**Product**
An apple-picking robot: a battery-driven wheeled base that carries a robot arm with a gripping hand.

**Who needs it and why**
- A start-up that offers picking as a service has growers waiting, and short of pickers.
- Growers' staff work beside it and will ask for changes after the first weeks.

**Picking**
- Apples of about 75 mm, up to 0.3 kg, hanging 0.8 to 1.5 m above the floor and up to 0.3 m beyond the robot's side.
- Hold a fruit against a 25 N pull; close on it within 2 s.
- Carry other tools up to 5 kg at the tool face.

**Moving**
- Base within 800 x 600 mm; turns on the spot in a 1 m aisle.
- At least 0.8 m/s; ramps of 1 in 12.
- Used alone, the base carries 1,000 N on its deck.

**Energy and mass**
- Five hours at an average of 240 W.
- 70 kg complete. It travels by van: nothing to lift over 40 kg.

**Must fit**
- Tool face to ISO 9409-1-50-4-M6.
- Arm foot on our test benches: four M8 on a 132 mm circle.
- Our chargers: 25.2 V, 5 A.

**Surroundings**
- Hard floors and paved paths under cover; dust, leaves, drips, wheel spray, brushing twigs.
- Emergency stop in reach. It stops when its front touches someone, and stays put without power.

**Making**
- 60 a year, by a small machine builder.
- Tooling must be changeable within weeks. Two fitters do all assembly.

**Design reasoning**

## What the fruit and the aisle ask for

The worst fruit hangs 1.5 m up and 0.3 m beyond the side. With a base 516 mm wide that is 558 mm from the arm's vertical axis. The 5 kg tool at full stretch sets the joint torques and the tipping moment. The 1 m aisle sets where the wheels go, and the foot of a ramp sets how they are hung.

| Choice | Taken | Set aside | What settles it |
|---|---|---|---|
| Drive | two wheels at mid-length, four casters | driven axle at the rear casters, 280 mm back | sweeps 0.87 m; the rear axle sweeps 1.37 m |
| Wheel mounting | sprung arms | rigid axles | at a ramp's foot a rigid wheel hangs 11.6 mm in the air |
| Arm's stand | on a cabinet, shoulder at 830 mm | on the deck, shoulder at 348 mm | the worst fruit is 872 mm away; from the deck it is 1,280 mm |
| Wrist joints | a smaller size | the shoulder's size | the drives alone add 4.0 kg at about 0.85 m, or 33 N m at the shoulder |
| Cabinet frame | aluminium tube, 3.4 kg | the same tube in steel | 6.5 kg more |

The links are 425 and 395 mm, and the wrist adds 102: 922 mm to the tool's axis, before the hand counts. Six axes let the hand turn to suit the fruit, though near full stretch only from the robot's side.

## Wheels that press while driving and lock while picking

Each 170 mm hub motor sits on a swing arm. A 280 N gas spring acts 88 mm from the pivot, and the axle lies 155 mm from it: 158 N, plus about 32 N of wheel and arm, gives 190 N per tyre. The arm's tail has 24 mm of play each way, 295 mm from the pivot, which is 12 mm at the tyre.

With 5 kg held out sideways the load turns about the casters, 190 mm from the middle when they trail inward. The weight resists with 81 kg x 9.81 x 0.190 = 151 N m against 108. A free spring on the far side would still push up 190 N at 402 mm and take away 76 N m, and the robot would tip. So the springs lock with the parking brakes, and the arm works only then.

On the ramp, base and full deck load weigh about 1,360 N and need 113 N of thrust, or 4.8 N m per wheel. The motors are rated at 6.

## Two joint sizes for six axes

Each joint is a hollow cartridge: strain wave reducer of 100:1 with crossed rollers, frameless motor, brake and two encoders. The bus runs through its middle.

| | J1 to J3 | J4 to J6 |
|---|---|---|
| Worst steady load | J2: 45 N m from 5 kg at 0.92 m, 63 from the arm = 108 | J4: 7 from 5 kg at 143 mm, 2 from the wrist = 9 |
| Rated / peak | 108 / 150 N m | 10 / 28 N m |
| Motor through the gear, at 70% | 1.59 N m x 100 x 0.7 = 111 | 0.32 x 100 x 0.7 = 22 |
| Reducer, mean load | 140 N m | 14 N m |
| Brake at the output | 180 N m | 30 N m |

J3 needs about 44 N m. J1 carries no weight on the level. J5 holds the tool at 100 mm, about 5 N m; J6 has it on its own axis. The upper arm tube, 92 mm across, sees about 7 MPa at its bored, pinned ends, so strength does not set its size.

## A hand that keeps its grip without current

Two pads hold a ball on one line, about which it can roll; two fingers and a thumb stop that. One gear motor drives an M6 screw, and a bronze crosshead moves three links. A motor for each digit would put two more of about 130 g on the wrist. The stroke is 8 mm at 1 mm per turn and 360 rpm: 1.3 s. So fine a thread does not run back, and the grip stays when power fails.

I estimate 25 N from the thumb and 13 N from each finger. At a friction of 0.6 these 51 N hold 30 N. The fingers are ribbed silicone over stiff nylon spines. The camera leans 30 degrees outward to see past the closed thumb.

## Pieces for 60 robots a year

Dies would take months to change. Cutting programs, casting patterns and printed parts change in weeks.

| Pieces | Material | Process | What it asks of the shape |
|---|---|---|---|
| Shell, skirt sides, hatch, door | steel DC01, 1.5 mm | laser, brake, weld | openings cut flat, straight folds |
| Tray, cross members | steel S355, 2 mm | laser, brake, weld | lips and channels for stiffness |
| Swing arms | 6061-T6, 25 mm | milling | one flat outline |
| Cabinet frame | 6063-T6 tube, 30 x 2 | saw, drill, weld | one section throughout |
| Skin, side panels | 5052-H32, 2 and 1.5 mm | laser, brake | skin folded six times |
| Arm plate | 6061-T6, 12 mm | laser, jig drilling | depth for M8 threads |
| Foot, elbow, joint housings | A356 | sand casting, machining | hollow round a core, seats machined |
| Sleeves, flanges, tool flange | 6061-T6; output flanges 7075-T6 | turning | round, with drilled holes |
| Rotor shafts | 42CrMo4 | turning, grinding | hardened seal track |
| Arm tubes | 6061-T6 | sawing, boring | bonded and pinned ends |
| Palm, covers, vents, spines | PA12 | powder printing | no draft |
| Fingers | silicone | two-part mould | cells open to the sides |
| Gaskets | closed-cell foam, 2 mm | knife cutting | flat |

Motors, reducers, bearings, brakes, casters, gas springs, battery, camera, safety edges, deck seals and all electronics but the joints' drive boards are bought.

## Power, leads and stopping

The chargers' 25.2 V means six lithium-ion cells in series, 22.2 V nominal. Five hours at 240 W take 1,200 Wh; 55 Ah hold 1,221. A converter feeds the arm 48 V at up to 720 W, so the controller limits how many joints work hard at once.

The arm's bus passes through the hollow shafts, gripped at both ends of each joint so that it twists only between. The camera's USB lead runs outside in a sleeve, with slack loops at shoulder and elbow. Splash walls stand between the wheel wells and the electrics, and the wheels' leads pass them in glands. Spray on the deck would run through the 2 mm slot under the cabinet's skin, so two foam strips close it.

Three stop buttons and two safety edges go straight to a safety relay. The button on the base is 0.17 m above the floor, too low for someone standing, so two more sit 0.61 m up on the cabinet's upright faces, one front and one rear. On the slopes above, the arm would strike them. The rear has the same edge as the front, since the robot also reverses. In reverse, and near an obstacle ahead, it keeps to 0.1 m/s, from which it brakes at 2 m/s² in 2.5 mm; from 0.2 m/s it would take 10, and the edges are hollow for only 9.

## Built as modules by two fitters

1. Weld the chassis; fit casters, swing arms, wheels and electrics; lower the shell over them.
2. Weld the cabinet frame; add arm plate, equipment, skin and stop buttons; glue the two foam strips to the deck, and bolt the cabinet to the base with four M6.
3. Build each drive on the bench and slide it into its housing. One radial screw stands 5 degrees off its pitch, so a joint goes together one way only.
4. Join the arm from the foot outwards, bolt it down with four M8, then add camera and hand.
5. Close the side panels, slide in the battery and shut its door.

Drawing the battery isolates the robot and uncovers its fuses. The base's terminals are reached through the deck hatch. A drive comes out of its housing as one unit.

## Check against the brief

| Target | Verdict |
|---|---|
| Fruit at 0.8 to 1.5 m, 0.3 m out | met: 872 mm of 922 |
| Apples of 75 mm, 0.3 kg | the hand is drawn round that size, its opening to be tested; 3 N of weight against the 30 N estimated |
| 25 N pull | to be tested; estimate 30 N |
| Closing in 2 s | met: 1.3 s |
| 5 kg tool | missed at full stretch: the flange can reach 0.96 m, where J2 needs 110 N m of its rated 108. At 0.92 m it needs all 108, so nothing is in hand, and the tool's centre must lie at the flange. The controller is given each tool's mass and centre, and allows only poses that keep every joint within its rating: a shorter reach relieves J2, but not the wrist. Whether that reach is enough is for the buyer to say |
| 800 x 600 mm | met: about 714 x 516 |
| 1 m aisle | met: the base sweeps 0.87 m, arm drawn in |
| 0.8 m/s | met: 0.99 |
| 1 in 12 ramp (4.8 degrees) | drive met for the complete robot: 63 N of thrust against 152 N of grip at a friction of 0.4. With the base alone and a full deck, 113 N plus the casters' drag is to be tested. Holding to be tested, estimated at 5 degrees with 5 kg on a friction of 0.4 |
| 1,000 N on the deck | casters met with the load in the middle, 341 N each of 589; deck to be load-tested |
| Five hours | to be tested with a new battery, which has 2% in hand. Missed with a used one: nothing is left for ageing, so a larger battery is needed, for which strap, door and charge socket must make room |
| 70 kg | missed: estimate 77 kg, before the larger battery. A question to the buyer: may it weigh more, since it is lifted in modules? |
| Nothing to lift over 40 kg | met by estimate, taken apart into modules of about 30, 20 and 20 kg with the 6.8 kg battery slid out first, as a larger one must be; with it the base is about 37, too near 40 for an estimate |
| Tool face, foot, charger | met: four M6 on a 50 mm circle; four 9 mm holes on 132 mm; a 25.2 V socket with 10 A contacts behind a 7.5 A fuse |
| Emergency stop in reach | met for the complete robot: buttons 0.61 m above the floor, front and rear, and one on the base. Missed for the base used alone: it needs one on a post, with a safety relay of its own, since the robot's stays in the cabinet |
| Dust, drips, wheel spray | missed at the battery door and the cabinet's side panels, which have no gaskets: their screws stand up to 346 and 441 mm apart and could not press one. Both need more of them, the door when it grows with the battery. Missed too at the swing arms' slots in the cross members, 31 x 60 mm, and at the gaps of up to 8.5 mm between shell and chassis: spray can pass into the end bays, and through the cable windows to the electrics. The slots need boots, the gaps seals, and the cabinet's rear vents filter mats. To be tested elsewhere: joints, deck hatch and the slot between cabinet and deck are sealed |
| Stop on front contact | to be tested: the edge stands 15 mm proud but is hollow for only 9. Braking from 0.1 m/s takes 2.5 of them, plus 1 for each 10 ms before the wheels begin to brake; that delay must be measured |
| Brushing twigs | not shown: they can catch the camera lead's loops, which need a guard |
| Staff beside the arm | not shown: the force of a blow at the tool's 1 m/s must be worked out, and speed and padding set by it |
| Stays put without power | met on the level: brakes on every joint and wheel; slope as above |
| 60 a year, two fitters, tooling changed in weeks | tooling met by the processes chosen; assembly hours to be timed |

One danger must still go. With 5 kg held out sideways the robot tips at an estimated 8 degrees: the reach with heavy tools must also be worked out against a push and a sudden stop. On slopes the brakes too have little in hand, so the base controller has a tilt sensor, and the arm stays drawn in from 2 degrees on, a quarter of that angle.

Some weak spots remain. Small casters and a skirt 30 mm off the floor keep it off turf. Joint travel and the winding of the outer cable are limited by the controller alone: the joints still need a safety-rated watch on their angles, as end stops would not keep the wrist's three from winding the cable up together. The controller stops J2 at 100 degrees from upright, forward and back, because at 104 the elbow would run into a rear corner of the cabinet's top.

To the buyer: the model that follows still lacks the larger battery with its sealed door, the side panels' gaskets, the slots' boots, the seals between shell and chassis, the rear vents' mats, the loops' guard, the watch on the joints' angles, and the stop post and relay for the base alone. I will not release it until these are in, the reach with heavy tools and the arm's blow are worked out, and you have answered on the mass and on the reach with 5 kg.

design.py (build123d, millimetres) builds the pieces and their assembly, and ends with product, the parts list, where each made piece names the folder of its shop programs. Part 1 of 5:

FILE: design.py
"""An apple-picking robot of a wheeled base, a cabinet, a six-axis arm and a three-fingered hand."""

import math
from collections import defaultdict
from functools import cache
from types import SimpleNamespace

from build123d import *


# ---- Standard parts ----
PITCH = {2: 0.4, 2.5: 0.45, 3: 0.5, 4: 0.7, 5: 0.8, 6: 1.0, 8: 1.25}
CLEAR = {2.5: 2.9, 3: 3.4, 4: 4.5, 5: 5.5, 6: 6.6, 8: 9}
CAP_HEAD = {2.5: 4.5, 3: 5.5, 4: 7, 5: 8.5, 6: 10, 8: 13}  # ISO 4762
SINK = 2.24  # ISO 10642 head, in diameters
CLINCH = {4: (5.4, 7.9, 2), 6: (8.7, 11, 4)}  # self-clinching nuts: hole, body and height
LOCK_NUT = {3: (5.5, 2.4, 4), 4: (7, 3.2, 5)}  # ISO 10511: across flats, height of the hexagon, height
E_CLIP = {3.2: (7, 0.6), 5: (11, 0.7), 8: (16, 1)}  # DIN 6799, by its groove: outside and thickness
WASHER_T = 1.6  # ISO 7089 M6
RIVET_NUT_HOLE, RIVET_NUT_HEAD, RIVET_NUT_L = 6, 7, 9  # M4, with a flush head
GLAND_D, GLAND_PITCH, GLAND_OUT = 12, 1.5, 22  # IEC 62444
INSERT = (3, 4)  # heat-set, in a hole 1 larger than its thread
SLIP, EASY, BOND = 0.04, 0.1, 0.06  # play of a turned pilot, a joint's spigot and a bonded seat, on the diameter
EDGE_BREAK = 0.3  # on the cut edges of the large sheets that a hand meets

# ---- Base ----
BASE_L, BASE_W, SKIRT, DECK, SLOPE, SHELL_T = 666, 516, 30, 200, 46, 1.5
CONTROL_X, CONTROL_DOWN, CONTROL_HOLE = 75, 6, 22.3  # IEC 60947-5-1 panel hole
SENSOR_X, SENSOR_Z, SENSOR_D = (-220, -75, 75, 220), 120, 18
LAMP_X, LAMP_L, LAMP_H, WINDOW_T, LAMP_BACK = 148, 76, 12, 3, 11
RANGER_Z, RANGER_L, RANGER_H = 138, 30, 9
LABEL_L, LABEL_W, LABEL_T, LABEL_HOLES, BASE_LABEL_X = 96, 32, 1, (87, 23), -172
BUMPER_L, BUMPER_H, BUMPER_OUT, BUMPER_Z, BUMPER_SCREWS, END_CAP = 500, 22, 23, 41, (-210, -70, 70, 210), 10
CHARGE_X, CHARGE_Z, EDGE_LEAD_X, EDGE_NOTCH, POWER_D = -212, 150, 242, 6, 30
HATCH_Y, HATCH, HATCH_OPENING, HATCH_HOLES, GASKET_T, GASKET_FITTED = -13, (334, 244, 6), (258, 208, 10), (316, 226), 2, 1.4
HATCH_Z, PLUG_Y, PLUG_X = DECK + GASKET_FITTED, -215, (0, 84, 44)  # the plugs for power, signals and safety stand on the fixed deck, ahead of the hatch
DOOR_Z, DOOR, DOOR_OPENING, DOOR_HOLES, DOOR_PAD = 127, (364, 134, 6), (320, 114, 4), (346, 90), (240, 30, 10)
TRAY_L, TRAY_W, TRAY_Z, TRAY_T, TRAY_LIP = 652, 508, 70, 2, 34
TRAY_TOP = TRAY_Z + TRAY_T
MEMBER_Y, MEMBER_L, MEMBER_FLANGE, MEMBER_T, MEMBER_WINDOW, MEMBER_WINDOW_X = 138, 496, 46, 2, (92, 64, 15), 76
BOLT_Y, SHELL_SCREW_X = 165, 150
WALL_X, WALL_T, WALL_TOP, WALL_SEAL, WALL_GLANDS = 135, 1.5, 195.5, (7, 6, 4.3), ((-76, 136), (-10, 174))  # splash walls; their seal's width, grip and free height
FUSE_BOX, FUSE_FLANGE, FUSE_HOLES, FUSE_COVER = (84, 62, 24), (104, 94, 3), (60, 80), (88, 64, 14)
CASTER_X, CASTER_Y, CASTER_HOLES, CASTER_TRAIL, CASTER_D = 208, 280, 56, 18, 50
WHEEL_D, WHEEL_W, TRACK, AXLE_D, AXLE_FLAT = 170, 50, 424, 16, 7
# The body stands on four casters. A gas spring presses each swing arm's tyre down with 190 N, and locks whenever the parking brakes are on
SWING_X, SWING_T, PIVOT_Y, PIVOT_UP, PIVOT_D = 170, 25, -155, 15, 10
SWING_NOSE, TAIL_END, TAIL_UNDER, TAIL_TOP, TAIL_PLAY = -169, 148, 21, 33, 24
GAS_X, GAS_TOP, GAS_EYE, GAS_STROKE, GAS_FORCE = 153, (-118, 180), (100, 22), 20, 280  # its upper pin on the body, and its lower one from the axle
GAS_TUBE, GAS_ROD, GAS_COIL, GAS_FORK, LUG_T, LUG_ROOT = (22, 165), 8, (28, 20, 55), (6, 12), 5, (164, 190)  # fork as DIN 71752 G6
CLAMP_L, CLAMP_T, CLAMP_SCREWS, CLAMP_GAP = 44, 10, 30, 0.5
BRACKET_T, FORK_GAP, ANGLE, ANGLE_SCREW_X, ANGLE_SCREWS = 3, 27.7, (24, 12, 44), 28, 26
PIN_GRIP, CLIP_D, CLIP_W, FORK_PIN_GRIP, FORK_CLIP = FORK_GAP + 2 * BRACKET_T + 0.3, 8, 1.1, GAS_FORK[1] + 0.3, 5
BUFFER_D, BUFFER_H, BATTERY, BATTERY_PLUG_Z, PLUG_ENTRY = 18, 26, (310, 160, 106), 150, 12
BATTERY_Y, STRAP_Y, STRAP_W, STRAP_T, STRAP_SCREW_X = MEMBER_Y + MEMBER_T + BUFFER_H + BATTERY[1] / 2, 211, 50, 1.5, 174

# ---- Cabinet ----
CAB_L, CAB_W, CAB_Y, CAB_TOP, UPPER_CUT, LOWER_CUT, SKIN_T, PANEL_T = 602, 500, 25, 682, 50, 22, 2, 1.5
CAB_FRONT, CAB_REAR, SKIN_W = CAB_Y - CAB_L / 2, CAB_Y + CAB_L / 2, CAB_W - 2 * PANEL_T
TUBE, TUBE_WALL, FRAME_GAP = 30, 2, 0.5
FRAME_L, FRAME_TOP, FRAME_X = CAB_L - 2 * (SKIN_T + FRAME_GAP), CAB_TOP - SKIN_T, (SKIN_W - TUBE) / 2
POST_Y, CROSS_L = (FRAME_L - TUBE) / 2, SKIN_W - 2 * TUBE
PANEL_TOP_Y, PANEL_END_Z, PANEL_FOOT_Y = (-232.5, -77.5, 77.5, 232.5), (240, 364, 488, 612), (-242, 199, 242)
VENT_X, VENT_Z, VENT, FAN, FAN_T, FAN_HOLES, LOUVRES = 154, 533, 102, 92, 25, 82.5, 7  # 92 mm fan pattern
OUTLET_Z, ARM_PLUG_AT = 330, (-20, 130)
CAB_LABEL_Z, CAB_STOP_X, CAB_STOP_Z, TOP_SCREW = 500, (180, 120), 607, (158, 110)
PLATE_L, PLATE_W, PLATE_T, PLATE_BOLT, PLATE_HOLE = 340, 244, 12, (140, 85), 60
FLOOR_Z, FLOOR_LIP, LIP_SCREW_X, LIP_SCREW_UP = 205, 16, (-170, 0, 170), 8
DECK_SEAL, DECK_SEAL_Y = (8, 6), 273  # foam strips under the cabinet's floor: width and free height, and their way from its middle
SHELF_Z, SHELF_W, SHELF_T, SHELF_LIP, SHELF_SCREW_X = 420, 400, 1.5, 20, 170
FLOOR_WINDOW, PLUG_WINDOW, SHELF_WINDOW, SHELF_WINDOW_Y = (344, 254, 12), (128, 48, 12), (300, 110, 20), 40
ANTENNA_X, ANTENNA_Z, ANTENNA_SLOT, EAR, EAR_T = 110, 520, (76, 22), 12, 2
# Bought equipment: what it stands on, its middle, its case, and the spacing of the two screws in each ear (0 for one)
UNITS = {
    "Wheel driver": ("tray", (-43, -62), (150, 96, 32), 70),
    "Base controller": ("tray", (-61, 52), (90, 90, 28), 70),
    "First contactor": ("tray", (88, 20), (60, 46, 50), 0),
    "Second contactor": ("tray", (88, -62), (60, 46, 50), 0),
    "Arm controller": ("floor", (-60, 212), (244, 180, 46), 150),
    "Step up converter": ("floor", (-121, -199), (160, 100, 52), 80),
    "Computer converter": ("floor", (163, -195), (76, 74, 32), 0),
    "Braking resistor": ("floor", (150, 212), (40, 164, 22), 140),
    "Vision computer": ("shelf", (-50, -130), (190, 150, 62), 120),
    "Router": ("shelf", (110, 170), (100, 84, 30), 0),
    "Safety relay": ("shelf", (-120, 170), (45, 100, 96), 76),
}
UNIT_Z = {"tray": (TRAY_TOP, TRAY_T), "floor": (FLOOR_Z + SKIN_T, SKIN_T), "shelf": (SHELF_Z + SHELF_T, SHELF_T)}

# ---- Arm ----
POSE = (11, 54, 128, -83, 0, -76)  # J1 from straight ahead, J2 from upright, J3 and J4 from straight, J5, J6
FOOT_D, FOOT_H, FOOT_RIM, FOOT_SEAT, FOOT_CIRCLE, FOOT_NOTCH, NOTCH_FLARE, FOOT_BORE = 149, 74, 15, 17, 132, 17, 30, 102
DOWEL_R, DOWEL_SLOT, FOOT_CABLE_AT, FOOT_CABLE_Z, SLEEVE_D = 62, 8, -48, 22, 14
UPPER_ARM, FOREARM, FLANGE_REACH = 425, 395, 100
TUBE_BORED, GLUE_LINE, TUBE_PIN_Z = 0.5, 0.1, 8  # the tubes' ends
UPPER_D, FORE_D, ARM_WALL, BOND_L, ELBOW_END, ELBOW_WALL, ELBOW_BORE = 92, 76, 3, 24, 84, 4.5, 60
COLLAR_L, STRAP_BAND, STRAP_LAP, STRAP_EYE, ELBOW_FULL = 29, 18, (45, 70), 2, 2.3
ISO_D, ISO_CIRCLE, ISO_RECESS, ISO_DEPTH, ISO_BOSS = 63, 50, 31.5, 6, 11  # ISO 9409-1-50-4-M6
LIGHT_Z, LIGHT_W, BUTTON_Z, BUTTON_AT, SOCKET_AT, TOOL_ROOM = -2, 3, -13, -50, -117, 22
SPOT_FACE, SOCKET_NOSE = (12, 0.6), 8  # M8 connector, IEC 61076-2-104

# The two joint sizes. z runs along the axis from the middle of the side stub toward the cap
LARGE = SimpleNamespace(
    name="Large", d=114, wall=4, out=74, rear=70, cap=4, side=61, stub=112, blend=3, web=8, rim=96, rim_h=11, ring_in=94, cap_circle=105, cap_round=1.5,
    cup=108, socket=92, neck=74, depth=12, floor=6, radial=(4, 16, 12),
    size=25, gear_d=104, gear_body=84, gear_flange=5, gear_circle=95, gear_screws=(4, 14, 12), seat=-45, seat_h=10,
    race=78, race_h=12, hub_circle=62, hub_screws=(5, 16, 8), pilot=40, spline_z=-40, gear_back=-22, flex=63.5, wave_h=9, register=70,
    shaft=25, shaft_bore=19, shoulder=28, tube=18, bearing="6805", bearing_d=37, bearing_w=7, bearing_z=-17, seal_d=32, seal_w=4,
    stator=72, gap=48, stack=20, stack_z=-5, turns=3, sleeve_end=21, tie=3, tie_hole=3.6, tie_l=60, tie_circle=78, lead=3,
    brake_d=71, brake_h=13, board_d=90, board_hole=20, notch=5, lip_seal=(98, 106, 5), rated=108, mean=140, peak=150, watts=500, hold=1.8,
    sockets=dict(centre=(1.5, 20), edge=(31, 7), signals=((17, -6.2), (17, 6.2)), motor=(-12, -29.5), brake=(-31, -5), encoder=(-36, 9)), mouth=5.5, plug=14,
    grams=dict(outer=185, inner=395, spline=295, flex=45, wave=175, stator=345, rotor=135, brake=250, disc=35))
SMALL = SimpleNamespace(
    name="Small", d=78, wall=3.5, out=60, rear=47.5, cap=3.5, side=42, stub=76, blend=2.5, web=6, rim=64, rim_h=10, ring_in=61, cap_circle=70.8, cap_round=0.7,
    cup=73, socket=62, neck=50, depth=10, floor=4, radial=(3, 10, 8),
    size=14, gear_d=70, gear_body=56, gear_flange=5, gear_circle=63.5, gear_screws=(3, 12, 8), seat=-37, seat_h=9,
    race=50, race_h=8, hub_circle=38, hub_screws=(4, 10, 6), pilot=24, spline_z=-35, gear_back=-24, flex=35.6, wave_h=6, register=44,
    shaft=17, shaft_bore=13, shoulder=19.5, tube=12, bearing="6803", bearing_d=26, bearing_w=5, bearing_z=-21, seal_d=23, seal_w=3,
    stator=46, gap=28, stack=10, stack_z=-11, turns=2.5, sleeve_end=6, tie=2.5, tie_hole=2.9, tie_l=45, tie_circle=51, lead=2,
    brake_d=44, brake_h=10, board_d=60, board_hole=14, notch=4, lip_seal=(66, 72, 3), rated=10, mean=14, peak=28, watts=100, hold=0.3,
    sockets=dict(centre=(2.5, 12.7), edge=(21.5, 4), signals=((13, -4.2), (13, 8.2)), motor=(0, -24), brake=(-19.5, -4.6), encoder=(-10.5, 21)), mouth=6, plug=6,
    grams=dict(outer=83, inner=105, spline=108, flex=13, wave=32, stator=80, rotor=20, brake=75, disc=10))
SIZES = {"Large": LARGE, "Small": SMALL}
PCB_T, DRIVE_PCB_T, WAVE_GAP, FLAT, BRAKE_EAR, BAND_SCREW = 1.6, 2, 0.5, 0.6, 2, (2.5, 6)
TIE_AT, POST_AT, NOTCH_W, CAP_LIP = 30, 90, 12, 1.5
READ_GAP, RING_H, RING_SCREW = 0.5, 3, (2, 4)  # each encoder ring is set on a shim of the gap, and held by its set screw
BEND = 3.4  # of a lead, in its diameters
UPPER_POST, BUS_D, TERMINAL_DEPTH, TERMINAL_UP, SOCKET_H, READER_AT = 7, 4, 8, 3.2, 4.2, 120
PEG_D, PEG_PITCH, PEG_AHEAD = 1.7, 2.5, 2.54  # the locating pegs of a Molex Nano-Fit socket
GRIP_L, GRIP_LIP = 6, 1.2  # the split grommets that hold the bus at both ends of a joint
CORD, CORD_FITTED, GROOVE_W = 1.5, 1.25, 2  # O-rings
ODD_SCREW, KEY_PIN, KEY_PLAY = 5, (5, 10), 0.2  # one radial screw stands so many degrees off its pitch, and dowels clock the rest: each joint goes together one way only
for j in (LARGE, SMALL):
    j.front, j.hub_z = j.depth - j.out, j.depth + j.floor - j.out
    j.wave_z = j.gear_back - 3 - j.wave_h
    j.brake_z = j.sleeve_end + j.bearing_w + WAVE_GAP + 2
    j.shaft_end = j.brake_z + j.brake_h + 0.5 + RING_H
    j.reader_z = j.shaft_end + READ_GAP
    j.tube_end = j.reader_z + PCB_T + READ_GAP + RING_H
    j.board_z = j.reader_z + PCB_T + UPPER_POST
    j.lead_z = j.sleeve_end - 3 - j.lead / 2

# ---- Hand: z runs away from the tool flange, x out of the palm ----
ADAPTER_T, BOSS_D, BOSS_END, WRIST_SCREW_Z, CAMERA_BRACKET_T = 4, 34, 24, 17.5, 3
CAMERA, CAMERA_X, CAMERA_Z, CAMERA_TILT, CAMERA_HOLES, BRACKET_KNEE, BRACKET_NECK = (25, 90, 25), 62, -20, 30, 45, 42, 36
HAND_KEY, HAND_KEY_Z, HAND_KEY_AT, HAND_KEY_OUT = (3, 8), 14, 112.5, 2  # a dowel lets the hand go on one way only
PALM = ((11, -23, 23, 46, 22), (30, -21, 21, 58, 18), (55, -20, 19, 76, 14), (78, -19, 18, 82, 12), (93, -17, 17, 80, 10))  # z, back, front, width, corner
MOTOR, MOTOR_Z, MOTOR_L, LEAD_D, LEAD_END, COVER_X = 28, 27, 32, 6, 88, -14.2  # NEMA 11
MOTOR_PILOT, MOTOR_BOSS, MOTOR_HOLES, MOTOR_GRIP = 22, 2, 23, 5.5  # NEMA 11
HEAD_Z, HEAD_T, HEAD_W, HEAD_PIN_X, GUIDE_Y, GUIDE_D, STROKE = 80, 10, 46, 7, 10, 4, (-4.5, 3.5)
GUIDE_L, GUIDE_THREAD, GUIDE_HEAD, HEAD_BACK, HEAD_SCREW, HEAD_SCREW_Y = 25, 6, (7, 3), 6, (3, 10), -9
COVER_SCREWS = ((-22, 54), (22, 54), (-32, 64), (32, 64))
KNUCKLE, FINGER_Y, THUMB, THUMB_Y, THUMB_TURN = (0, 105), 25, (34, 43), -17.5, 117
FINGER_TURN, FRUIT = 26, (57, 0, 89)  # the middle of an apple of 75 in the hand
FINGER_W, CHEEK_T, LINK_L, THUMB_LINK_L, LINK_W, LINK_T, PIN_D, CRANK = 20, 2, 24, 38, 8, 3, 4, 13
FINGER_PIN_GRIP, FINGER_CLIP = FINGER_W + 2 * CHEEK_T + 0.4, 3.2
HEAD_SLOT = (LINK_W / 2 + 2, LINK_T + 0.4)  # depth behind the pin, and width
FINGER_BACK, FINGER_FACE = ((-6, 17), (14, 43), (51, 53)), ((12, 12), (29, 35), (52, 48))  # root, middle, tip
ROOT_HOLES, SPACER_D, FINGER_SKIN, FINGER_RIB, RIBS = ((2, 20.5), (6.5, 28)), 5, 2.2, 1.6, 6
SPINE, SPINE_COVER = ((0.03, 9.5), (0.45, 6.6), (0.86, 1.8)), 1.4  # how far along the finger's back, and how thick there


# ---- Features that many pieces use ----
def outline(corners, plane=Plane.XY):
    """A face through corners (x, y); a third number rounds that corner, or chamfers it if negative."""
    if sum(a[0] * b[1] - a[1] * b[0] for a, b in zip(corners, [*corners[1:], corners[0]])) < 0:
        corners = corners[::-1]
    with BuildSketch(plane) as sketch:
        Polygon(*[c[:2] for c in corners], align=None)
        for x, y, size in (c for c in corners if len(c) == 3):
            corner = sketch.vertices().sort_by_distance((x, y, 0))[0]
            fillet(corner, size) if size > 0 else chamfer(corner, -size)
    return sketch.sketch


def turned(*corners, mode=Mode.ADD):
    """Revolves a half section, given as (diameter, z), about Z."""
    revolve(outline([(c[0] / 2, *c[1:]) for c in corners], Plane.XZ), Axis.Z, mode=mode)


def ring(outside, inside, z0, z1, mode=Mode.ADD):
    turned((inside, z0), (outside, z0), (outside, z1), (inside, z1), mode=mode)


def block(x0, x1, y0, y1, z0, z1, mode=Mode.ADD):
    with Locations(((x0 + x1) / 2, (y0 + y1) / 2, (z0 + z1) / 2)):
        Box(abs(x1 - x0), abs(y1 - y0), abs(z1 - z0), mode=mode)


def bent(line, t, plane):
    """The section of a bent sheet: its thickness lies to the left of the line, and each inside radius is one thickness."""
    points = [Vector(*p) for p in line]
    ways = [(b - a).normalized() for a, b in zip(points, points[1:])]
    right, left = [], []
    for p, a, b in zip(points, [ways[0], *ways], [*ways, ways[-1]]):
        q, swing = p + Vector(-a.Y - b.Y, a.X + b.X) * (t / (1 + a.dot(b))), a.cross(b).Z
        radii = ((), ()) if abs(swing) < 1e-6 else ((2 * t,), (t,)) if swing > 0 else ((t,), (2 * t,))
        right.append((p.X, p.Y, *radii[0]))
        left.append((q.X, q.Y, *radii[1]))
    return outline(right + left[::-1], plane)


def drill(places, d, depth, sink=0, sunk=0, point=False):
    """Holes into -z of each place; sink is a countersink's diameter, which lies sunk below the surface."""
    mouth = [(sink + 2 * (sunk + 0.5), 0.5), (d, -sunk - (sink - d) / 2)] if sink else [(d, 0.5)]
    with BuildPart(mode=Mode.PRIVATE) as tool:
        turned((0, 0.5), *mouth, (d, -depth), (0, -depth - 0.3 * d * point))
    with Locations(*places):
        add(tool.part, mode=Mode.SUBTRACT)


def tap(places, m, depth):
    """Blind tapped holes: the drill goes three pitches further than the thread."""
    drill(places, m - PITCH[m], depth + 3 * PITCH[m], point=True)
    drill(places, m, depth)


def circle(d, count, z, start=0, under=False):
    return [Rot(0, 0, start + 360 * k / count) * Pos(d / 2, 0, z) * Rot(180 * under, 0, 0) for k in range(count)]


def around(d, count, z, start=0):
    return [at * Rot(0, 90, 0) for at in circle(d, count, z, start)]


def grid(at, dx, dy):
    return [at * Pos(x, y, 0) for x in sorted({-dx / 2, dx / 2}) for y in sorted({-dy / 2, dy / 2})]


def slots(places, length, width, depth):
    with BuildSketch(*places, mode=Mode.PRIVATE) as sketch:
        SlotOverall(length, width)
    for face in sketch.sketch.faces():
        extrude(face, depth, both=True, mode=Mode.SUBTRACT)


UNDER, TO_FRONT, TO_REAR = Rot(180, 0, 0), Rot(90, 0, 0), Rot(-90, 0, 0)
SIDES = (-1, 1)


def sideways(side):
    return Rot(0, 90 * side, 0)


def windows(places, size, depth):
    """Openings of (length, width, corner radius)."""
    with BuildSketch(*places, mode=Mode.PRIVATE) as sketch:
        RectangleRounded(*size)
    for face in sketch.sketch.faces():
        extrude(face, depth, both=True, mode=Mode.SUBTRACT)


def break_edges(sheet, t, size):
    """Chamfers the outline and the windows of a sheet on both faces. Round holes come after it, and stay sharp for their clinch nuts and screws."""
    normals = defaultdict(list)
    for face in sheet.faces():
        for edge in face.edges():
            normals[edge].append(face.normal_at(edge @ 0.5))
    if size:
        chamfer([edge for edge, (a, b) in normals.items() if abs(a.dot(b)) < 0.01 and abs(edge.length - t) > 0.01], size)


def unit_screws(on):
    """Where the equipment's ears are screwed down on the sheet that it stands on."""
    return [at for where, middle, size, pitch in UNITS.values() if where == on for at in grid(Pos(*middle, UNIT_Z[on][0]), size[0] + EAR, pitch)]


# ---- Base ----
FRONT = Pos(0, -BASE_L / 2, 0) * TO_FRONT
PANEL = Pos(0, (SLOPE - BASE_L) / 2, DECK - SLOPE / 2) * Rot(45, 0, 0)
CONTROLS = [PANEL * Pos(k * CONTROL_X, -CONTROL_DOWN, 0) for k in (-1, 0, 1)]
SENSORS = [FRONT * Pos(x, SENSOR_Z, 0) for x in SENSOR_X]
LAMPS = [FRONT * Pos(s * LAMP_X, SENSOR_Z, 0) for s in SIDES]
RANGER, BASE_LABEL, BUMPER = FRONT * Pos(0, RANGER_Z, 0), PANEL * Pos(BASE_LABEL_X, 0, 0), FRONT * Pos(0, BUMPER_Z, 0)
REAR, BUMPERS = Pos(0, BASE_L / 2, 0) * TO_REAR, (BUMPER, Rot(0, 0, 180) * BUMPER)
RAIL_SCREWS = [at * Pos(x, 0, 0) for at in BUMPERS for x in BUMPER_SCREWS]
CHARGE, DOOR_AT, BATTERY_PLUG = Pos(CHARGE_X, 0, CHARGE_Z) * REAR, Pos(0, 0, DOOR_Z) * REAR, Pos(0, MEMBER_Y + MEMBER_T, BATTERY_PLUG_Z) * TO_REAR
POWER_PLUG, SIGNAL_PLUG, SAFETY_PLUG = [Pos(x, PLUG_Y, DECK) for x in PLUG_X]
HATCH_SCREWS = [Pos(i * HATCH_HOLES[0] / 2, HATCH_Y + k * HATCH_HOLES[1] / 2, DECK) for i in (-1, 0, 1) for k in (-1, 0, 1) if i or k]
DOOR_SCREWS = grid(DOOR_AT, *DOOR_HOLES)
MEMBER_WINDOWS = [Pos(s * MEMBER_WINDOW_X, MEMBER_Y, (DECK - SHELL_T + TRAY_TOP) / 2) * TO_FRONT for s in SIDES]
CASTERS = grid(Pos(0, 0, TRAY_Z), 2 * CASTER_X, 2 * CASTER_Y)
CABINET_BOLTS, SHELL_SCREWS = grid(Pos(0, 0, DECK), 2 * FRAME_X, 2 * BOLT_Y), grid(Pos(0, 0, DECK), 2 * SHELL_SCREW_X, 2 * BOLT_Y)
DECK_NUTS = [Pos(s * x, BOLT_Y, 0) for s in SIDES for x in (FRAME_X, SHELL_SCREW_X)]
STRAP_SCREWS = grid(Pos(0, STRAP_Y, TRAY_TOP), 2 * STRAP_SCREW_X, STRAP_W / 2)
SHELL_LINE = [(BASE_L / 2, SKIRT), (BASE_L / 2, DECK), (SLOPE - BASE_L / 2, DECK), (-BASE_L / 2, DECK - SLOPE), (-BASE_L / 2, SKIRT)]
CASTER_SCREWS, PIVOT_Z = [at for c in CASTERS for at in grid(c, CASTER_HOLES, CASTER_HOLES)], WHEEL_D / 2 + PIVOT_UP
FUSE_AT = MEMBER_WINDOWS[1] * UNDER * Pos(0, 0, MEMBER_T)
FUSE_SCREWS, GAS_SPAN = grid(FUSE_AT, *FUSE_HOLES), Vector(0, GAS_EYE[0] - GAS_TOP[0], WHEEL_D / 2 + GAS_EYE[1] - GAS_TOP[1])
WEB_HOLES = [at for s in SIDES for at in grid(Pos(s * SWING_X, MEMBER_Y, PIVOT_Z) * TO_FRONT, 2 * ANGLE_SCREW_X, ANGLE_SCREWS)]


def make_shell(edge=EDGE_BREAK):
    with BuildPart() as p:
        extrude(bent(SHELL_LINE, SHELL_T, Plane.YZ), BASE_W / 2 - SHELL_T, both=True)
        slots(LAMPS, LAMP_L, LAMP_H, 3)
        slots([RANGER], RANGER_L, RANGER_H, 3)
        windows([Pos(0, HATCH_Y, DECK)], HATCH_OPENING, 3)
        windows([DOOR_AT], DOOR_OPENING, 3)
        break_edges(p, SHELL_T, edge)
        drill([*CONTROLS, CHARGE], CONTROL_HOLE, 3)
        drill(SENSORS, SENSOR_D + 0.3, 3)
        drill(grid(BASE_LABEL, *LABEL_HOLES), CLEAR[3], 3)
        drill(RAIL_SCREWS + HATCH_SCREWS + DOOR_SCREWS, CLINCH[4][0], 3)
        drill([POWER_PLUG], POWER_D + 0.5, 3)
        drill([SIGNAL_PLUG, SAFETY_PLUG], CONTROL_HOLE, 3)
        drill([at * Pos(EDGE_LEAD_X, 0, 0) for at in BUMPERS], 8, 3)
        drill(CABINET_BOLTS, 9, 3)
        drill(SHELL_SCREWS, CLEAR[6], 3)
    return p.part


def make_deck_hatch():
    """A plain lid, which no lead is fixed to or lies across; under it are the contactors and every terminal of the base"""
    with BuildPart() as p:
        with BuildSketch(Pos(0, HATCH_Y, HATCH_Z)):
            RectangleRounded(*HATCH)
        extrude(amount=SHELL_T)
        drill([at * Pos(0, 0, GASKET_FITTED + SHELL_T) for at in HATCH_SCREWS], CLEAR[4], 3)
    return p.part


def make_hatch_gasket():
    """Closed-cell foam, drawn before the hatch squeezes it"""
    with BuildPart() as p:
        with BuildSketch(Pos(0, HATCH_Y, DECK)):
            RectangleRounded(*HATCH)
            RectangleRounded(*HATCH_OPENING, mode=Mode.SUBTRACT)
        extrude(amount=GASKET_T)
        drill([at * Pos(0, 0, GASKET_T) for at in HATCH_SCREWS], CLEAR[4], 3)
    return p.part


def make_battery_door(edge=EDGE_BREAK):
    """Its pad holds the battery on its plug"""
    with BuildPart() as p:
        with BuildSketch():
            RectangleRounded(*DOOR)
        extrude(amount=SHELL_T)
        break_edges(p, SHELL_T, edge)
        drill(grid(Pos(0, 0, SHELL_T), *DOOR_HOLES), CLEAR[4], 3)
    return p.part


def make_skirt_side(edge=EDGE_BREAK):
    with BuildPart() as p:
        extrude(outline([SHELL_LINE[0], *[(*c, 2 * SHELL_T) for c in SHELL_LINE[1:-1]], SHELL_LINE[-1]], Plane.YZ), SHELL_T / 2, both=True)
        break_edges(p, SHELL_T, edge)
    return p.part


def make_tray(edge=EDGE_BREAK):
    """The chassis, with a lip turned down on all four sides"""
    low, relief = TRAY_TOP - TRAY_LIP, 3 * TRAY_T
    with BuildPart() as p:
        for span, length, plane in ((TRAY_W, TRAY_L, Plane.XZ), (TRAY_L, TRAY_W, Plane.YZ)):
            extrude(bent([(span / 2, low), (span / 2, TRAY_TOP), (-span / 2, TRAY_TOP), (-span / 2, low)], TRAY_T, plane), length / 2 - relief, both=True)
        with BuildSketch(Plane.XY.offset(TRAY_Z)):
            with Locations(*[(s * (TRACK / 2 - 20), 0) for s in SIDES]):
                RectangleRounded(100, 130, 8)
        extrude(amount=TRAY_T, mode=Mode.SUBTRACT)
        with BuildSketch(Plane.XY.offset(TRAY_Z)):
            with Locations(*[(s * TRACK / 2, 0) for s in SIDES]):
                RectangleRounded(WHEEL_W + 10, WHEEL_D + 16, 8)
        extrude(amount=TRAY_T, mode=Mode.SUBTRACT)
        break_edges(p, TRAY_T, edge)
        drill([at * UNDER for at in CASTER_SCREWS], CLINCH[6][0], 3)
        drill(unit_screws("tray") + STRAP_SCREWS, CLINCH[4][0], 3)
    return p.part


def make_cross_member():
    """A channel that carries deck and cabinet. The swing arms pass through the front one, and the rear one stops their tails"""
    tip, top = MEMBER_Y + MEMBER_FLANGE, DECK - SHELL_T
    with BuildPart() as p:
        extrude(bent([(tip, top), (MEMBER_Y, top), (MEMBER_Y, TRAY_TOP), (tip - 20, TRAY_TOP)], MEMBER_T, Plane.YZ), MEMBER_L / 2, both=True)
        drill([Pos(0, 0, top) * at for at in DECK_NUTS] + WEB_HOLES, CLINCH[6][0], 3)
        windows(MEMBER_WINDOWS, MEMBER_WINDOW, 3)
        windows([Pos(s * SWING_X, MEMBER_Y, (WHEEL_D + TAIL_UNDER + TAIL_TOP) / 2) * TO_FRONT for s in SIDES], (SWING_T + 6, TAIL_TOP - TAIL_UNDER + 2 * TAIL_PLAY, 2), 3)
        drill([BATTERY_PLUG], POWER_D + 0.5, 3)
        drill(FUSE_SCREWS, CLINCH[4][0], 3)
    return p.part


def make_splash_wall():
    """Stands between the cross members, and shuts the wheel's well off from the electrics"""
    with BuildPart() as p:
        block(-WALL_T / 2, WALL_T / 2, -MEMBER_Y, MEMBER_Y, TRAY_TOP, WALL_TOP)
        drill([Pos(WALL_T / 2, *at) * sideways(1) for at in WALL_GLANDS], GLAND_D + 0.3, 3)
    return p.part


def make_wall_seal():
    """A channel on the wall's edge with a sponge bead, drawn before the deck squeezes it"""
    width, grip, bead = WALL_SEAL
    with BuildPart() as p:
        extrude(outline([(-width / 2, WALL_TOP - grip), (width / 2, WALL_TOP - grip), (width / 2, WALL_TOP + bead, 2), (-width / 2, WALL_TOP + bead, 2)], Plane.XZ), MEMBER_Y, both=True)
        block(-WALL_T / 2, WALL_T / 2, -MEMBER_Y, MEMBER_Y, WALL_TOP - grip, WALL_TOP, mode=Mode.SUBTRACT)
    return p.part


def make_spring_lug():
    """Welded to the front member; it takes a gas spring's fork"""
    (y, z), nose = GAS_TOP, 8
    with BuildPart() as p:
        extrude(outline([(-MEMBER_Y, LUG_ROOT[0]), (y + nose, z - nose, nose - 1), (y + nose, z + nose, nose - 1), (-MEMBER_Y, LUG_ROOT[1])], Plane.YZ), LUG_T / 2, both=True)
        drill([Pos(LUG_T / 2, y, z) * sideways(1)], GAS_FORK[0] + 0.1, LUG_T + 1)
    return p.part


def make_gas_spring_tube():
    """From its fork's pin, which lies along x: the coil that opens its valve, and the pressure tube"""
    (pin, width), (coil, start, end), (d, length) = GAS_FORK, GAS_COIL, GAS_TUBE
    with BuildPart() as p:
        block(-width / 2, width / 2, -width / 2, width / 2, -7, start)
        block(-pin / 2, pin / 2, -width, width, -8, width, mode=Mode.SUBTRACT)
        turned((0, start), (coil, start, -1), (coil, end, -1), (d, end), (d, length, 2), (GAS_ROD + 0.06, length), (GAS_ROD + 0.06, length - 2.5 * GAS_STROKE), (0, length - 2.5 * GAS_STROKE))
        drill([Pos(width / 2, 0, 0) * sideways(1)], pin + 0.05, width + 1)
    return p.part


def make_gas_spring_rod():
    """At the middle of its stroke, with a flat eye"""
    length, half = GAS_SPAN.length, GAS_FORK[0] / 2
    with BuildPart() as p:
        ring(GAS_ROD, 0, GAS_TUBE[1] - 2 * GAS_STROKE, length - 32)
        block(-half, half, -5, 5, length - 32, length)
        with Locations(Pos(0, 0, length) * sideways(1)):
            Cylinder(PIVOT_D - 1, 2 * half)
        drill([Pos(half, 0, length) * sideways(1)], PIVOT_D + 0.05, 2 * half + 1)
    return p.part


def make_fuse_block():
    """Its case with two rows of terminals stands in the bay, and its fuses lie under a sealed cover on the battery's side of the rear member"""
    with BuildPart() as p:
        for (x, y, _), z0, z1, corner in ((FUSE_BOX, -FUSE_BOX[2], 0, 14), (FUSE_FLANGE, 0, FUSE_FLANGE[2], 4), (FUSE_COVER, 0, FUSE_COVER[2], 6)):
            with BuildSketch(Plane.XY.offset(z0)):
                RectangleRounded(x, y, corner)
            extrude(amount=z1 - z0)
        with Locations((0, 0, -FUSE_BOX[2])), GridLocations(22, 30, 3, 2):
            Box(18, 14, 8)
        drill(grid(Pos(0, 0, FUSE_FLANGE[2]), *FUSE_HOLES), CLEAR[4], FUSE_FLANGE[2] + 1)
    return p.part


def make_gland():
    """Its thread points to -z"""
    with BuildPart() as p:
        add(make_nut(15, 5, 3.5))
        turned((5, -8), (GLAND_D, -8), (GLAND_D, 5.5), (16.7, 5.5), (16.7, 16), (GLAND_D, GLAND_OUT), (5, GLAND_OUT))
    return p.part


def swing_outline():
    under = CLAMP_GAP - AXLE_FLAT
    return outline([(SWING_NOSE, 1, 10), (-60, 1, 20), (-30, under, 12), (30, under, 12), (60, 11, 20), (110, 11, 12), (128, TAIL_UNDER, 12), (TAIL_END, TAIL_UNDER, 2),
                    (TAIL_END, TAIL_TOP, 2), (85, TAIL_TOP, 20), (40, 24, 20), (-60, 24, 20), (PIVOT_Y + 30, PIVOT_UP + 14, 20), (SWING_NOSE, PIVOT_UP + 14, 10)])


def make_swing_arm():
    """Lies in XY about the wheel's axle, with the pivot toward -x; the wheel drops out of the notch"""
    with BuildPart() as p:
        extrude(swing_outline(), SWING_T / 2, both=True)
        slots([Pos(0, -AXLE_D / 2, 0) * Rot(0, 0, 90)], 2 * AXLE_D, AXLE_D, SWING_T)
        drill([Pos(*at, SWING_T / 2) for at in ((PIVOT_Y, PIVOT_UP), GAS_EYE)], PIVOT_D + 2, SWING_T + 1)
        tap(grid(Pos(0, CLAMP_GAP - AXLE_FLAT, 0) * TO_FRONT, CLAMP_SCREWS, 0), 6, 12)
    return p.part


def make_axle_clamp():
    """Bears on the axle's flat, short of the swing arm, and holds 70 N m"""
    with BuildPart() as p:
        Box(CLAMP_L, SWING_T, CLAMP_T)
        drill(grid(Pos(0, 0, CLAMP_T / 2), CLAMP_SCREWS, 0), CLEAR[6], CLAMP_T + 1)
    return p.part


def make_pivot_angle():
    """One on each side of a swing arm; the pivot runs along x, and the cross member lies toward +y"""
    (foot, nose, height), back = ANGLE, -PIVOT_Y - MEMBER_Y - MEMBER_T
    with BuildPart() as p:
        extrude(bent([(foot, back), (0, back), (0, -nose)], BRACKET_T, Plane.XY), height / 2, both=True)
        drill(grid(Pos(ANGLE_SCREW_X - FORK_GAP / 2, back, 0) * TO_REAR, 0, ANGLE_SCREWS), CLEAR[6], 4)
        drill([sideways(-1)], PIVOT_D, BRACKET_T + 1)
    return p.part


def make_pivot_pin():
    """Hangs from its head at z = 0, with a groove for a DIN 6799 clip"""
    d = PIVOT_D - SLIP
    with BuildPart() as p:
        turned((0, 3), (15, 3, -0.5), (15, 0), (d, 0), (d, -PIN_GRIP - 4, -0.8), (0, -PIN_GRIP - 4))
        ring(PIVOT_D, CLIP_D, -PIN_GRIP - CLIP_W, -PIN_GRIP, mode=Mode.SUBTRACT)
    return p.part


def make_battery_strap():
    """A tunnel that guides the battery on to its plug"""
    x, top, foot = BATTERY[0] / 2 + 0.5, TRAY_TOP + BATTERY[2] + 0.5, STRAP_SCREW_X + 9
    with BuildPart() as p:
        extrude(bent([(-foot, TRAY_TOP), (-x, TRAY_TOP), (-x, top), (x, top), (x, TRAY_TOP), (foot, TRAY_TOP)], STRAP_T, Plane.XZ.offset(-STRAP_Y)), STRAP_W / 2, both=True)
        drill([Pos(0, 0, STRAP_T) * at for at in STRAP_SCREWS], CLEAR[4], 3)
    return p.part


RAIL_FLOOR = 3.5
RAIL_SECTION = [(-11, 0), (11, 0), (11, 8), (6, 8), (6, 6.5), (9, 6.5), (9, RAIL_FLOOR), (-9, RAIL_FLOOR), (-9, 6.5), (-6, 6.5), (-6, 8), (-11, 8)]


def make_bumper_rail():
    with BuildPart() as p:
        extrude(outline(RAIL_SECTION, Plane.YZ), BUMPER_L / 2, both=True)
        drill([Pos(x, 0, RAIL_FLOOR) for x in BUMPER_SCREWS], CLEAR[4], 4, sink=SINK * 4)
        slots([Pos(BUMPER_L / 2, 0, 0)], BUMPER_L - 2 * EDGE_LEAD_X + EDGE_NOTCH, EDGE_NOTCH, RAIL_FLOOR + 1)  # open to the end, for the edge's lead
    return p.part


def make_safety_edge():
    """Its foot is a tenth larger than the rail's slot, and grips there."""
    def section(half):
        return outline(half + [(-c[0], *c[1:]) for c in half[::-1]], Plane.YZ)
    with BuildPart() as p:
        extrude(section([(9.1, 3.6), (9.1, 6.4), (5.9, 6.4), (5.9, 8.1), (BUMPER_H / 2, 8.1), (BUMPER_H / 2, BUMPER_OUT, 10)]), BUMPER_L / 2, both=True)
        for s in SIDES:
            extrude(Pos(s * (BUMPER_L - END_CAP) / 2, 0, 0) * section([(BUMPER_H / 2 + 0.8, 8.1), (BUMPER_H / 2 + 0.8, BUMPER_OUT + 0.8, 10.8)]), END_CAP / 2, both=True)
        extrude(section([(8, 11), (8, 20, 7)]), BUMPER_L / 2 - END_CAP, both=True, mode=Mode.SUBTRACT)
    return p.part


def make_name_plate():
    with BuildPart() as p:
        with BuildSketch():
            RectangleRounded(LABEL_L, LABEL_W, 2)
        extrude(amount=LABEL_T)
        drill(grid(Pos(0, 0, LABEL_T), *LABEL_HOLES), CLEAR[3], 2)
    return p.part


def make_lamp_window():
    """Opal sheet behind its slot; the outer face of the shell is z = 0."""
    with BuildPart() as p:
        with BuildSketch(Plane.XY.offset(-SHELL_T)):
            RectangleRounded(LAMP_L + 10, LAMP_H + 10, 3)
        extrude(amount=-WINDOW_T)
    return p.part


def make_box(x, y, z0, z1):
    with BuildPart() as p:
        block(-x / 2, x / 2, -y / 2, y / 2, z0, z1)
    return p.part


def make_ring(outside, inside, z0, z1):
    with BuildPart() as p:
        ring(outside, inside, z0, z1)
    return p.part


def make_range_sensor():
    with BuildPart() as p:
        with BuildSketch():
            SlotOverall(RANGER_L - 0.3, RANGER_H - 0.3)
        extrude(amount=-SHELL_T)
        block(-21, 21, -8, 8, -SHELL_T, -17)
    return p.part


def make_ultrasonic_sensor():
    with BuildPart() as p:
        turned((0, 1.2), (14, 1.2), (14, 1.6), (21, 1.6, 0.8), (21, 0), (SENSOR_D, 0), (SENSOR_D, -20, -1), (0, -20))
    return p.part


def make_control(kind):
    """A 22 mm panel device with its contacts in the barrel; the panel's face is z = 0."""
    heads = {"button": [(28, 0), (28, 5, 1), (23, 5), (23, 10, 3), (0, 10)], "selector": [(29, 0), (29, 7, 1.5), (0, 7)], "socket": [(27, 0), (27, 3, 0.8), (16, 3), (16, -6), (0, -6)],
             "stop": [(28, 0), (28, 7, 1), (19, 7), (19, 13), (32, 15), (32, 21.5, 3), (22, 21.5), (20, 20.3), (15, 20.3), (13, 21.5), (0, 22)]}
    with BuildPart() as p:
        turned((0, -42), (20, -42), (20, -14), (22, -14), (22, 0), *heads[kind])
        if kind == "selector":
            extrude(outline([(-11, 7), (11, 7), (10, 19, 2), (-10, 16, 2)], Plane.YZ.rotated((0, 0, 25))), 3, both=True)
    return p.part


def make_power_connector(reach):
    """Its nose stands so far out from the panel's face, z = 0"""
    d = POWER_D
    with BuildPart() as p:
        turned((0, -42), (d - 2, -42), (d - 2, -14), (d, -14), (d, 0), (d + 6, 0), (d + 6, 3, 0.8), (d - 4, 3), (d - 4, reach, -2), (0, reach))
    return p.part


def make_nut(flats, bore, height):
    with BuildPart() as p:
        with BuildSketch():
            RegularPolygon(flats / 2, 6, major_radius=False)
            Circle(bore / 2, mode=Mode.SUBTRACT)
        extrude(amount=height)
    return p.part


def make_hub_stator():
    """Axle, with a flat for its clamp, and the wound stator. z points outboard from the middle of the wheel"""
    shoulder = SWING_X + SWING_T / 2 - TRACK / 2
    with BuildPart() as p:
        turned((0, shoulder - SWING_T - 2), (AXLE_D - SLIP, shoulder - SWING_T - 2, -0.8), (AXLE_D - SLIP, shoulder), (20, shoulder), (20, -15), (118, -15), (118, 15), (20, 15), (20, 21), (0, 21))
        block(-9, 9, -9, -AXLE_FLAT, shoulder - SWING_T - 2, shoulder, mode=Mode.SUBTRACT)
    return p.part


def make_hub_rotor():
    w = WHEEL_W / 2
    with BuildPart() as p:
        turned((20.1, -w), (60, -w), (70, 3 - w), (136, 3 - w), (136, w - 3), (70, w - 3), (60, w), (0, w), (0, 21.1), (20.1, 21.1), (20.1, 16), (119, 16), (119, -16), (20.1, -16))
    return p.part


def make_tyre():
    with BuildPart() as p:
        turned((136, -WHEEL_W / 2), (WHEEL_D, -WHEEL_W / 2, 9), (WHEEL_D, WHEEL_W / 2, 9), (136, WHEEL_W / 2))
    return p.part


def make_caster_plate():
    with BuildPart() as p:
        with BuildSketch():
            RectangleRounded(CASTER_HOLES + 14, CASTER_HOLES + 14, 6)
        extrude(amount=-2.5)
        turned((0, -2.5), (44, -2.5), (44, -7), (12, -7), (12, -12.1), (20, -12.1), (20, -14), (0, -14))
        drill(grid(Pos(0, 0, 0), CASTER_HOLES, CASTER_HOLES), 7, 3)
    return p.part


def make_caster_fork():
    axle = CASTER_D / 2 - TRAY_Z
    with BuildPart() as p:
        ring(46, 12.1, -12, -7.05)
        for s in SIDES:
            extrude(outline([(-16, -11), (19, -11), (CASTER_TRAIL + 9, axle - 8, 6), (CASTER_TRAIL - 8, axle - 8, 6)], Plane.YZ.offset(s * 11.5)), 1.2, both=True)
        with Locations(Pos(0, CASTER_TRAIL, axle) * sideways(1)):
            Cylinder(4, 29)
    return p.part


def make_caster_wheel():
    with BuildPart() as p:
        turned((8.1, -10.1), (CASTER_D, -10.1, 4), (CASTER_D, 10.1, 4), (8.1, 10.1))
    return p.part


def make_buffer():
    with BuildPart() as p:
        turned((0, -10), (6, -10), (6, 0), (BUFFER_D, 0), (BUFFER_D, BUFFER_H, 2), (0, BUFFER_H))
    return p.part


def make_flanged_bush():
    with BuildPart() as p:
        turned((PIVOT_D, 1), (18, 1), (18, 0), (PIVOT_D + 2, 0), (PIVOT_D + 2, -10), (PIVOT_D, -10))
    return p.part


def make_e_clip(groove):
    """Its mouth faces +x."""
    outside, t = E_CLIP[groove]
    with BuildPart() as p:
        ring(outside, groove, 0, t)
        extrude(outline([(0.25 * groove, -0.42 * groove), (outside, -0.8 * groove), (outside, 0.8 * groove), (0.25 * groove, 0.42 * groove)]), t, mode=Mode.SUBTRACT)
    return p.part


def make_lock_nut(m):
    flats, hexagon, height = LOCK_NUT[m]
    with BuildPart() as p:
        add(make_nut(flats, m, hexagon))
        turned((m, hexagon), (0.94 * flats, hexagon), (0.8 * flats, height), (m, height))
    return p.part


def make_battery():
    with BuildPart() as p:
        block(-BATTERY[0] / 2, BATTERY[0] / 2, -BATTERY[1] / 2, BATTERY[1] / 2, 0, BATTERY[2])
        fillet(p.edges(), 4)
        drill([Pos(0, -BATTERY[1] / 2, BATTERY_PLUG_Z - TRAY_TOP) * TO_FRONT], POWER_D - 3.8, PLUG_ENTRY + 0.5, sink=POWER_D)
        slots([Pos(0, BATTERY[1] / 2, BATTERY_PLUG_Z - TRAY_TOP + 8) * TO_REAR], 100, 22, 18)  # grip
    return p.part


def make_unit(name):
    """Bought equipment: a case with fins or a lid, two rows of terminals, and two ears"""
    _, _, (x, y, z), pitch = UNITS[name]
    with BuildPart() as p:
        block(-x / 2, x / 2, -y / 2, y / 2, 0, z)
        block(-x / 2 - EAR, x / 2 + EAR, -y / 2, y / 2, 0, EAR_T)
        if x > 70 and y > 70:
            with Locations((0, 0, z)), GridLocations(12, 0, int(x / 12) - 1, 1):
                Box(7, y - 30, 12, mode=Mode.SUBTRACT)
        with Locations(*[(0, s * y / 2, z / 2) for s in SIDES]), GridLocations(18, 0, max(int(x / 30), 1), 1):
            Box(14, 8, min(20, z - 10))
        drill(grid(Pos(0, 0, EAR_T), x + EAR, pitch), CLEAR[4], EAR_T + 1)
    return p.part


def make_edge_trim(size, t):
    """A rubber channel round a cable window in a sheet that lies under z = 0"""
    with BuildPart() as p:
        for grow, z0, z1 in ((0, -t, 0), (4, 0, 1), (4, -t - 1, -t)):
            with BuildSketch(Plane.XY.offset(z0)):
                RectangleRounded(size[0] + 2 * grow, size[1] + 2 * grow, size[2] + grow)
                RectangleRounded(size[0] - 2, size[1] - 2, size[2] - 1, mode=Mode.SUBTRACT)
            extrude(amount=z1 - z0)
    return p.part


# ---- Cabinet ----
CAB_FACE = Pos(0, CAB_FRONT, 0) * TO_FRONT
VENTS, CAB_LABEL = [CAB_FACE * Pos(s * VENT_X, VENT_Z, 0) for s in SIDES], CAB_FACE * Pos(0, CAB_LABEL_Z, 0)
OUTLETS, ARM_PLUG = [Pos(s * VENT_X, CAB_REAR, OUTLET_Z) * TO_REAR for s in SIDES], Pos(*ARM_PLUG_AT, SHELF_Z + SHELF_T)
# Stop buttons on the front and rear faces, under the wrist's path and beside the elbow's
CAB_STOPS = [CAB_FACE * Pos(CAB_STOP_X[0], CAB_STOP_Z, 0), Pos(CAB_STOP_X[1], CAB_REAR, CAB_STOP_Z) * TO_REAR]

CAB_LINE = [(CAB_REAR - LOWER_CUT + 2, DECK + 2), (CAB_REAR, DECK + LOWER_CUT), (CAB_REAR, CAB_TOP - UPPER_CUT), (CAB_REAR - UPPER_CUT, CAB_TOP),
            (CAB_FRONT + UPPER_CUT, CAB_TOP), (CAB_FRONT, CAB_TOP - UPPER_CUT), (CAB_FRONT, DECK + LOWER_CUT), (CAB_FRONT + LOWER_CUT - 2, DECK + 2)]
FLOOR_HALF = CAB_L / 2 - LOWER_CUT + FLOOR_Z - DECK - SKIN_T * math.sqrt(2)
LIP_SCREWS = [Pos(x, CAB_Y + s * (FLOOR_HALF + LIP_SCREW_UP), FLOOR_Z + LIP_SCREW_UP) * Rot(-135 * s, 0, 0) for s in SIDES for x in LIP_SCREW_X]
TOP_SCREWS = [Pos(s * TOP_SCREW[0], TOP_SCREW[1], CAB_TOP) for s in SIDES]
FOOT_BOLTS, FOOT_DOWELS = circle(FOOT_CIRCLE, 4, 0), circle(2 * DOWEL_R, 2, 0, 45)
PANEL_SCREWS = [*[(y, FRAME_TOP - TUBE / 2) for y in PANEL_TOP_Y], *[(s * POST_Y, z) for s in SIDES for z in PANEL_END_Z], *[(y, DECK + TUBE / 2) for y in PANEL_FOOT_Y]]
SHELF_SCREWS = grid(Pos(0, CAB_Y, SHELF_Z + SHELF_T), 2 * SHELF_SCREW_X, 2 * POST_Y)
PLUG_OPENING = Pos(max(PLUG_X) / 2 - 1, PLUG_Y, FLOOR_Z + SKIN_T)
FLOOR_OPENING, SHELF_OPENING, ANTENNA = Pos(0, HATCH_Y, FLOOR_Z + SKIN_T), Pos(0, SHELF_WINDOW_Y, SHELF_Z + SHELF_T), Pos(ANTENNA_X, CAB_REAR, ANTENNA_Z) * TO_REAR
MITRE = TUBE / 2 * math.tan(math.radians(22.5))
# Frame tubes run along X: where each end cuts the middle line, and its mitre
FRAME = {
    "sill": ((-POST_Y, -45), (POST_Y, 45)),
    "post": ((DECK + TUBE, 0), (FRAME_TOP - UPPER_CUT - MITRE, 22.5)),
    "knee": ((MITRE - UPPER_CUT / math.sqrt(2), -22.5), (UPPER_CUT / math.sqrt(2) - MITRE, 22.5)),
    "top rail": ((UPPER_CUT + MITRE - FRAME_L / 2, -22.5), (FRAME_L / 2 - UPPER_CUT - MITRE, 22.5)),
    "cross": ((-CROSS_L / 2, 0), (CROSS_L / 2, 0)),
}


def frame_tube(kind):
    """Square tube, cut to its length and mitres."""
    ends = [[(x + s * TUBE * math.tan(math.radians(mitre)), s * TUBE) for s in SIDES] for x, mitre in FRAME[kind]]
    with BuildSketch(Plane.YZ) as section:
        Rectangle(TUBE, TUBE)
        Rectangle(TUBE - 2 * TUBE_WALL, TUBE - 2 * TUBE_WALL, mode=Mode.SUBTRACT)
    extrude(section.sketch, CAB_TOP, both=True)
    extrude(outline(ends[0] + ends[1][::-1]), TUBE, both=True, mode=Mode.INTERSECT)


def rivet_nut_holes(along, faces=(1,)):
    drill([Rot(90 - 90 * s, 0, 0) * Pos(x, 0, TUBE / 2) for s in faces for x in along], RIVET_NUT_HOLE, TUBE_WALL + 1, sink=RIVET_NUT_HEAD)


def make_frame_sill():
    """The lower rail, drilled on both faces so that one piece serves left and right."""
    with BuildPart() as p:
        frame_tube("sill")
        rivet_nut_holes(PANEL_FOOT_Y, SIDES)
        drill([Pos(s * BOLT_Y - CAB_Y, TUBE / 2, 0) * TO_REAR for s in SIDES], 14, 3)
        drill([Pos(s * BOLT_Y - CAB_Y, -TUBE / 2, 0) * TO_FRONT for s in SIDES], 8, 3)
    return p.part


def make_frame_post():
    """Drilled on both faces, so that one piece serves all four corners."""
    with BuildPart() as p:
        frame_tube("post")
        rivet_nut_holes(PANEL_END_Z, SIDES)
    return p.part


def make_frame_knee():
    with BuildPart() as p:
        frame_tube("knee")
    return p.part


def make_frame_top_rail():
    with BuildPart() as p:
        frame_tube("top rail")
        rivet_nut_holes(PANEL_TOP_Y)
    return p.part


def make_plate_bearer():
    with BuildPart() as p:
        frame_tube("cross")
        drill(grid(Pos(0, 0, TUBE / 2), 2 * PLATE_BOLT[0], 0), CLEAR[8], 3)
        drill(grid(Pos(0, 0, -TUBE / 2) * UNDER, 2 * PLATE_BOLT[0], 0), 16, 3)
    return p.part


def make_shelf_bearer():
    with BuildPart() as p:
        frame_tube("cross")
        rivet_nut_holes([s * SHELF_SCREW_X for s in SIDES])
    return p.part


def make_cabinet_floor():
    """The lower shelf; its lips take the skin's lower edges"""
    with BuildPart() as p:
        line = [(CAB_Y + s * (FLOOR_HALF + up), FLOOR_Z + up) for s, up in ((-1, FLOOR_LIP), (-1, 0), (1, 0), (1, FLOOR_LIP))]
        extrude(bent(line, SKIN_T, Plane.YZ), CROSS_L / 2, both=True)
        drill([at * Pos(0, 0, -SKIN_T) * UNDER for at in LIP_SCREWS] + unit_screws("floor"), CLINCH[4][0], 3)
        windows([FLOOR_OPENING], FLOOR_WINDOW, 3)
        windows([PLUG_OPENING], PLUG_WINDOW, 3)
    return p.part


def make_shelf():
    with BuildPart() as p:
        x = SHELF_W / 2
        extrude(bent([(-x, SHELF_Z + SHELF_LIP), (-x, SHELF_Z), (x, SHELF_Z), (x, SHELF_Z + SHELF_LIP)], SHELF_T, Plane.XZ.offset(-CAB_Y)), FRAME_L / 2 - 2, both=True)
        drill(SHELF_SCREWS, CLEAR[5], 3)
        drill(unit_screws("shelf"), CLINCH[4][0], 3)
        windows([SHELF_OPENING], SHELF_WINDOW, 3)
        drill([ARM_PLUG], CONTROL_HOLE, 3)
    return p.part


def make_arm_plate():
    """Under the skin, about the first axis; its top is z = 0"""
    with BuildPart() as p:
        with BuildSketch():
            RectangleRounded(PLATE_L, PLATE_W, 10)
        extrude(amount=-PLATE_T)
        drill([Pos(0, 0, 0)], PLATE_HOLE, PLATE_T + 1)
        drill(FOOT_BOLTS + grid(Pos(0, 0, 0), 2 * PLATE_BOLT[0], 2 * PLATE_BOLT[1]), 8, PLATE_T + 1)
        drill(FOOT_DOWELS, 6, 9.5, point=True)
        drill([Pos(0, 0, -CAB_TOP) * at for at in TOP_SCREWS], 4, PLATE_T + 1)
    return p.part


def make_cabinet_skin(edge=EDGE_BREAK):
    with BuildPart() as p:
        extrude(bent(CAB_LINE, SKIN_T, Plane.YZ), SKIN_W / 2, both=True)
        slots([ANTENNA], *ANTENNA_SLOT, 3)
        break_edges(p, SKIN_T, edge)
        drill(VENTS + OUTLETS, 80, 3)
        drill(CAB_STOPS, CONTROL_HOLE, 3)
        drill([at for vent in VENTS + OUTLETS for at in grid(vent, FAN_HOLES, FAN_HOLES)], CLEAR[4], 3)
        drill(grid(CAB_LABEL, *LABEL_HOLES), CLEAR[3], 3)
        drill(TOP_SCREWS + [at * Pos(0, 0, SKIN_T) for at in LIP_SCREWS], CLEAR[5], 3)
        drill([Pos(0, 0, CAB_TOP)], PLATE_HOLE + 6, 3)
        drill([Pos(0, 0, CAB_TOP) * at for at in FOOT_BOLTS + FOOT_DOWELS], 10, 3)
    return p.part


def make_side_panel(edge=EDGE_BREAK):
    y, low, high = CAB_L / 2, DECK + 0.5, CAB_TOP
    half = [(y - LOWER_CUT + 0.5, low, 2), (y, DECK + LOWER_CUT, 4), (y, high - UPPER_CUT, 4), (y - UPPER_CUT, high, 4)]
    with BuildPart() as p:
        extrude(outline(half + [(-c[0], *c[1:]) for c in half[::-1]], Plane.YZ), PANEL_T / 2, both=True)
        break_edges(p, PANEL_T, edge)
        drill([Pos(PANEL_T / 2, *at) * sideways(1) for at in PANEL_SCREWS], CLEAR[5], 3)
    return p.part


def make_vent():
    """A frame with hooded louvres that open downward."""
    pitch, width = 10.5, 76
    with BuildPart() as p:
        with BuildSketch():
            RectangleRounded(VENT, VENT, 3)
        extrude(amount=2)
        for k in range(LOUVRES):
            y = (k - LOUVRES / 2) * pitch + 1
            extrude(outline([(y, 1), (y, 7), (y + 3, 7, 3), (y + 9.5, 2), (y + 9.5, 1)], Plane.YZ), width / 2, both=True)
            extrude(outline([(y - 0.8, -1), (y - 0.8, 5.5), (y + 2.5, 5.5), (y + 6.8, 2), (y + 6.8, -1)], Plane.YZ), width / 2 - 2, both=True, mode=Mode.SUBTRACT)
        drill(grid(Pos(0, 0, 2), FAN_HOLES, FAN_HOLES), CLEAR[4], 3)
    return p.part
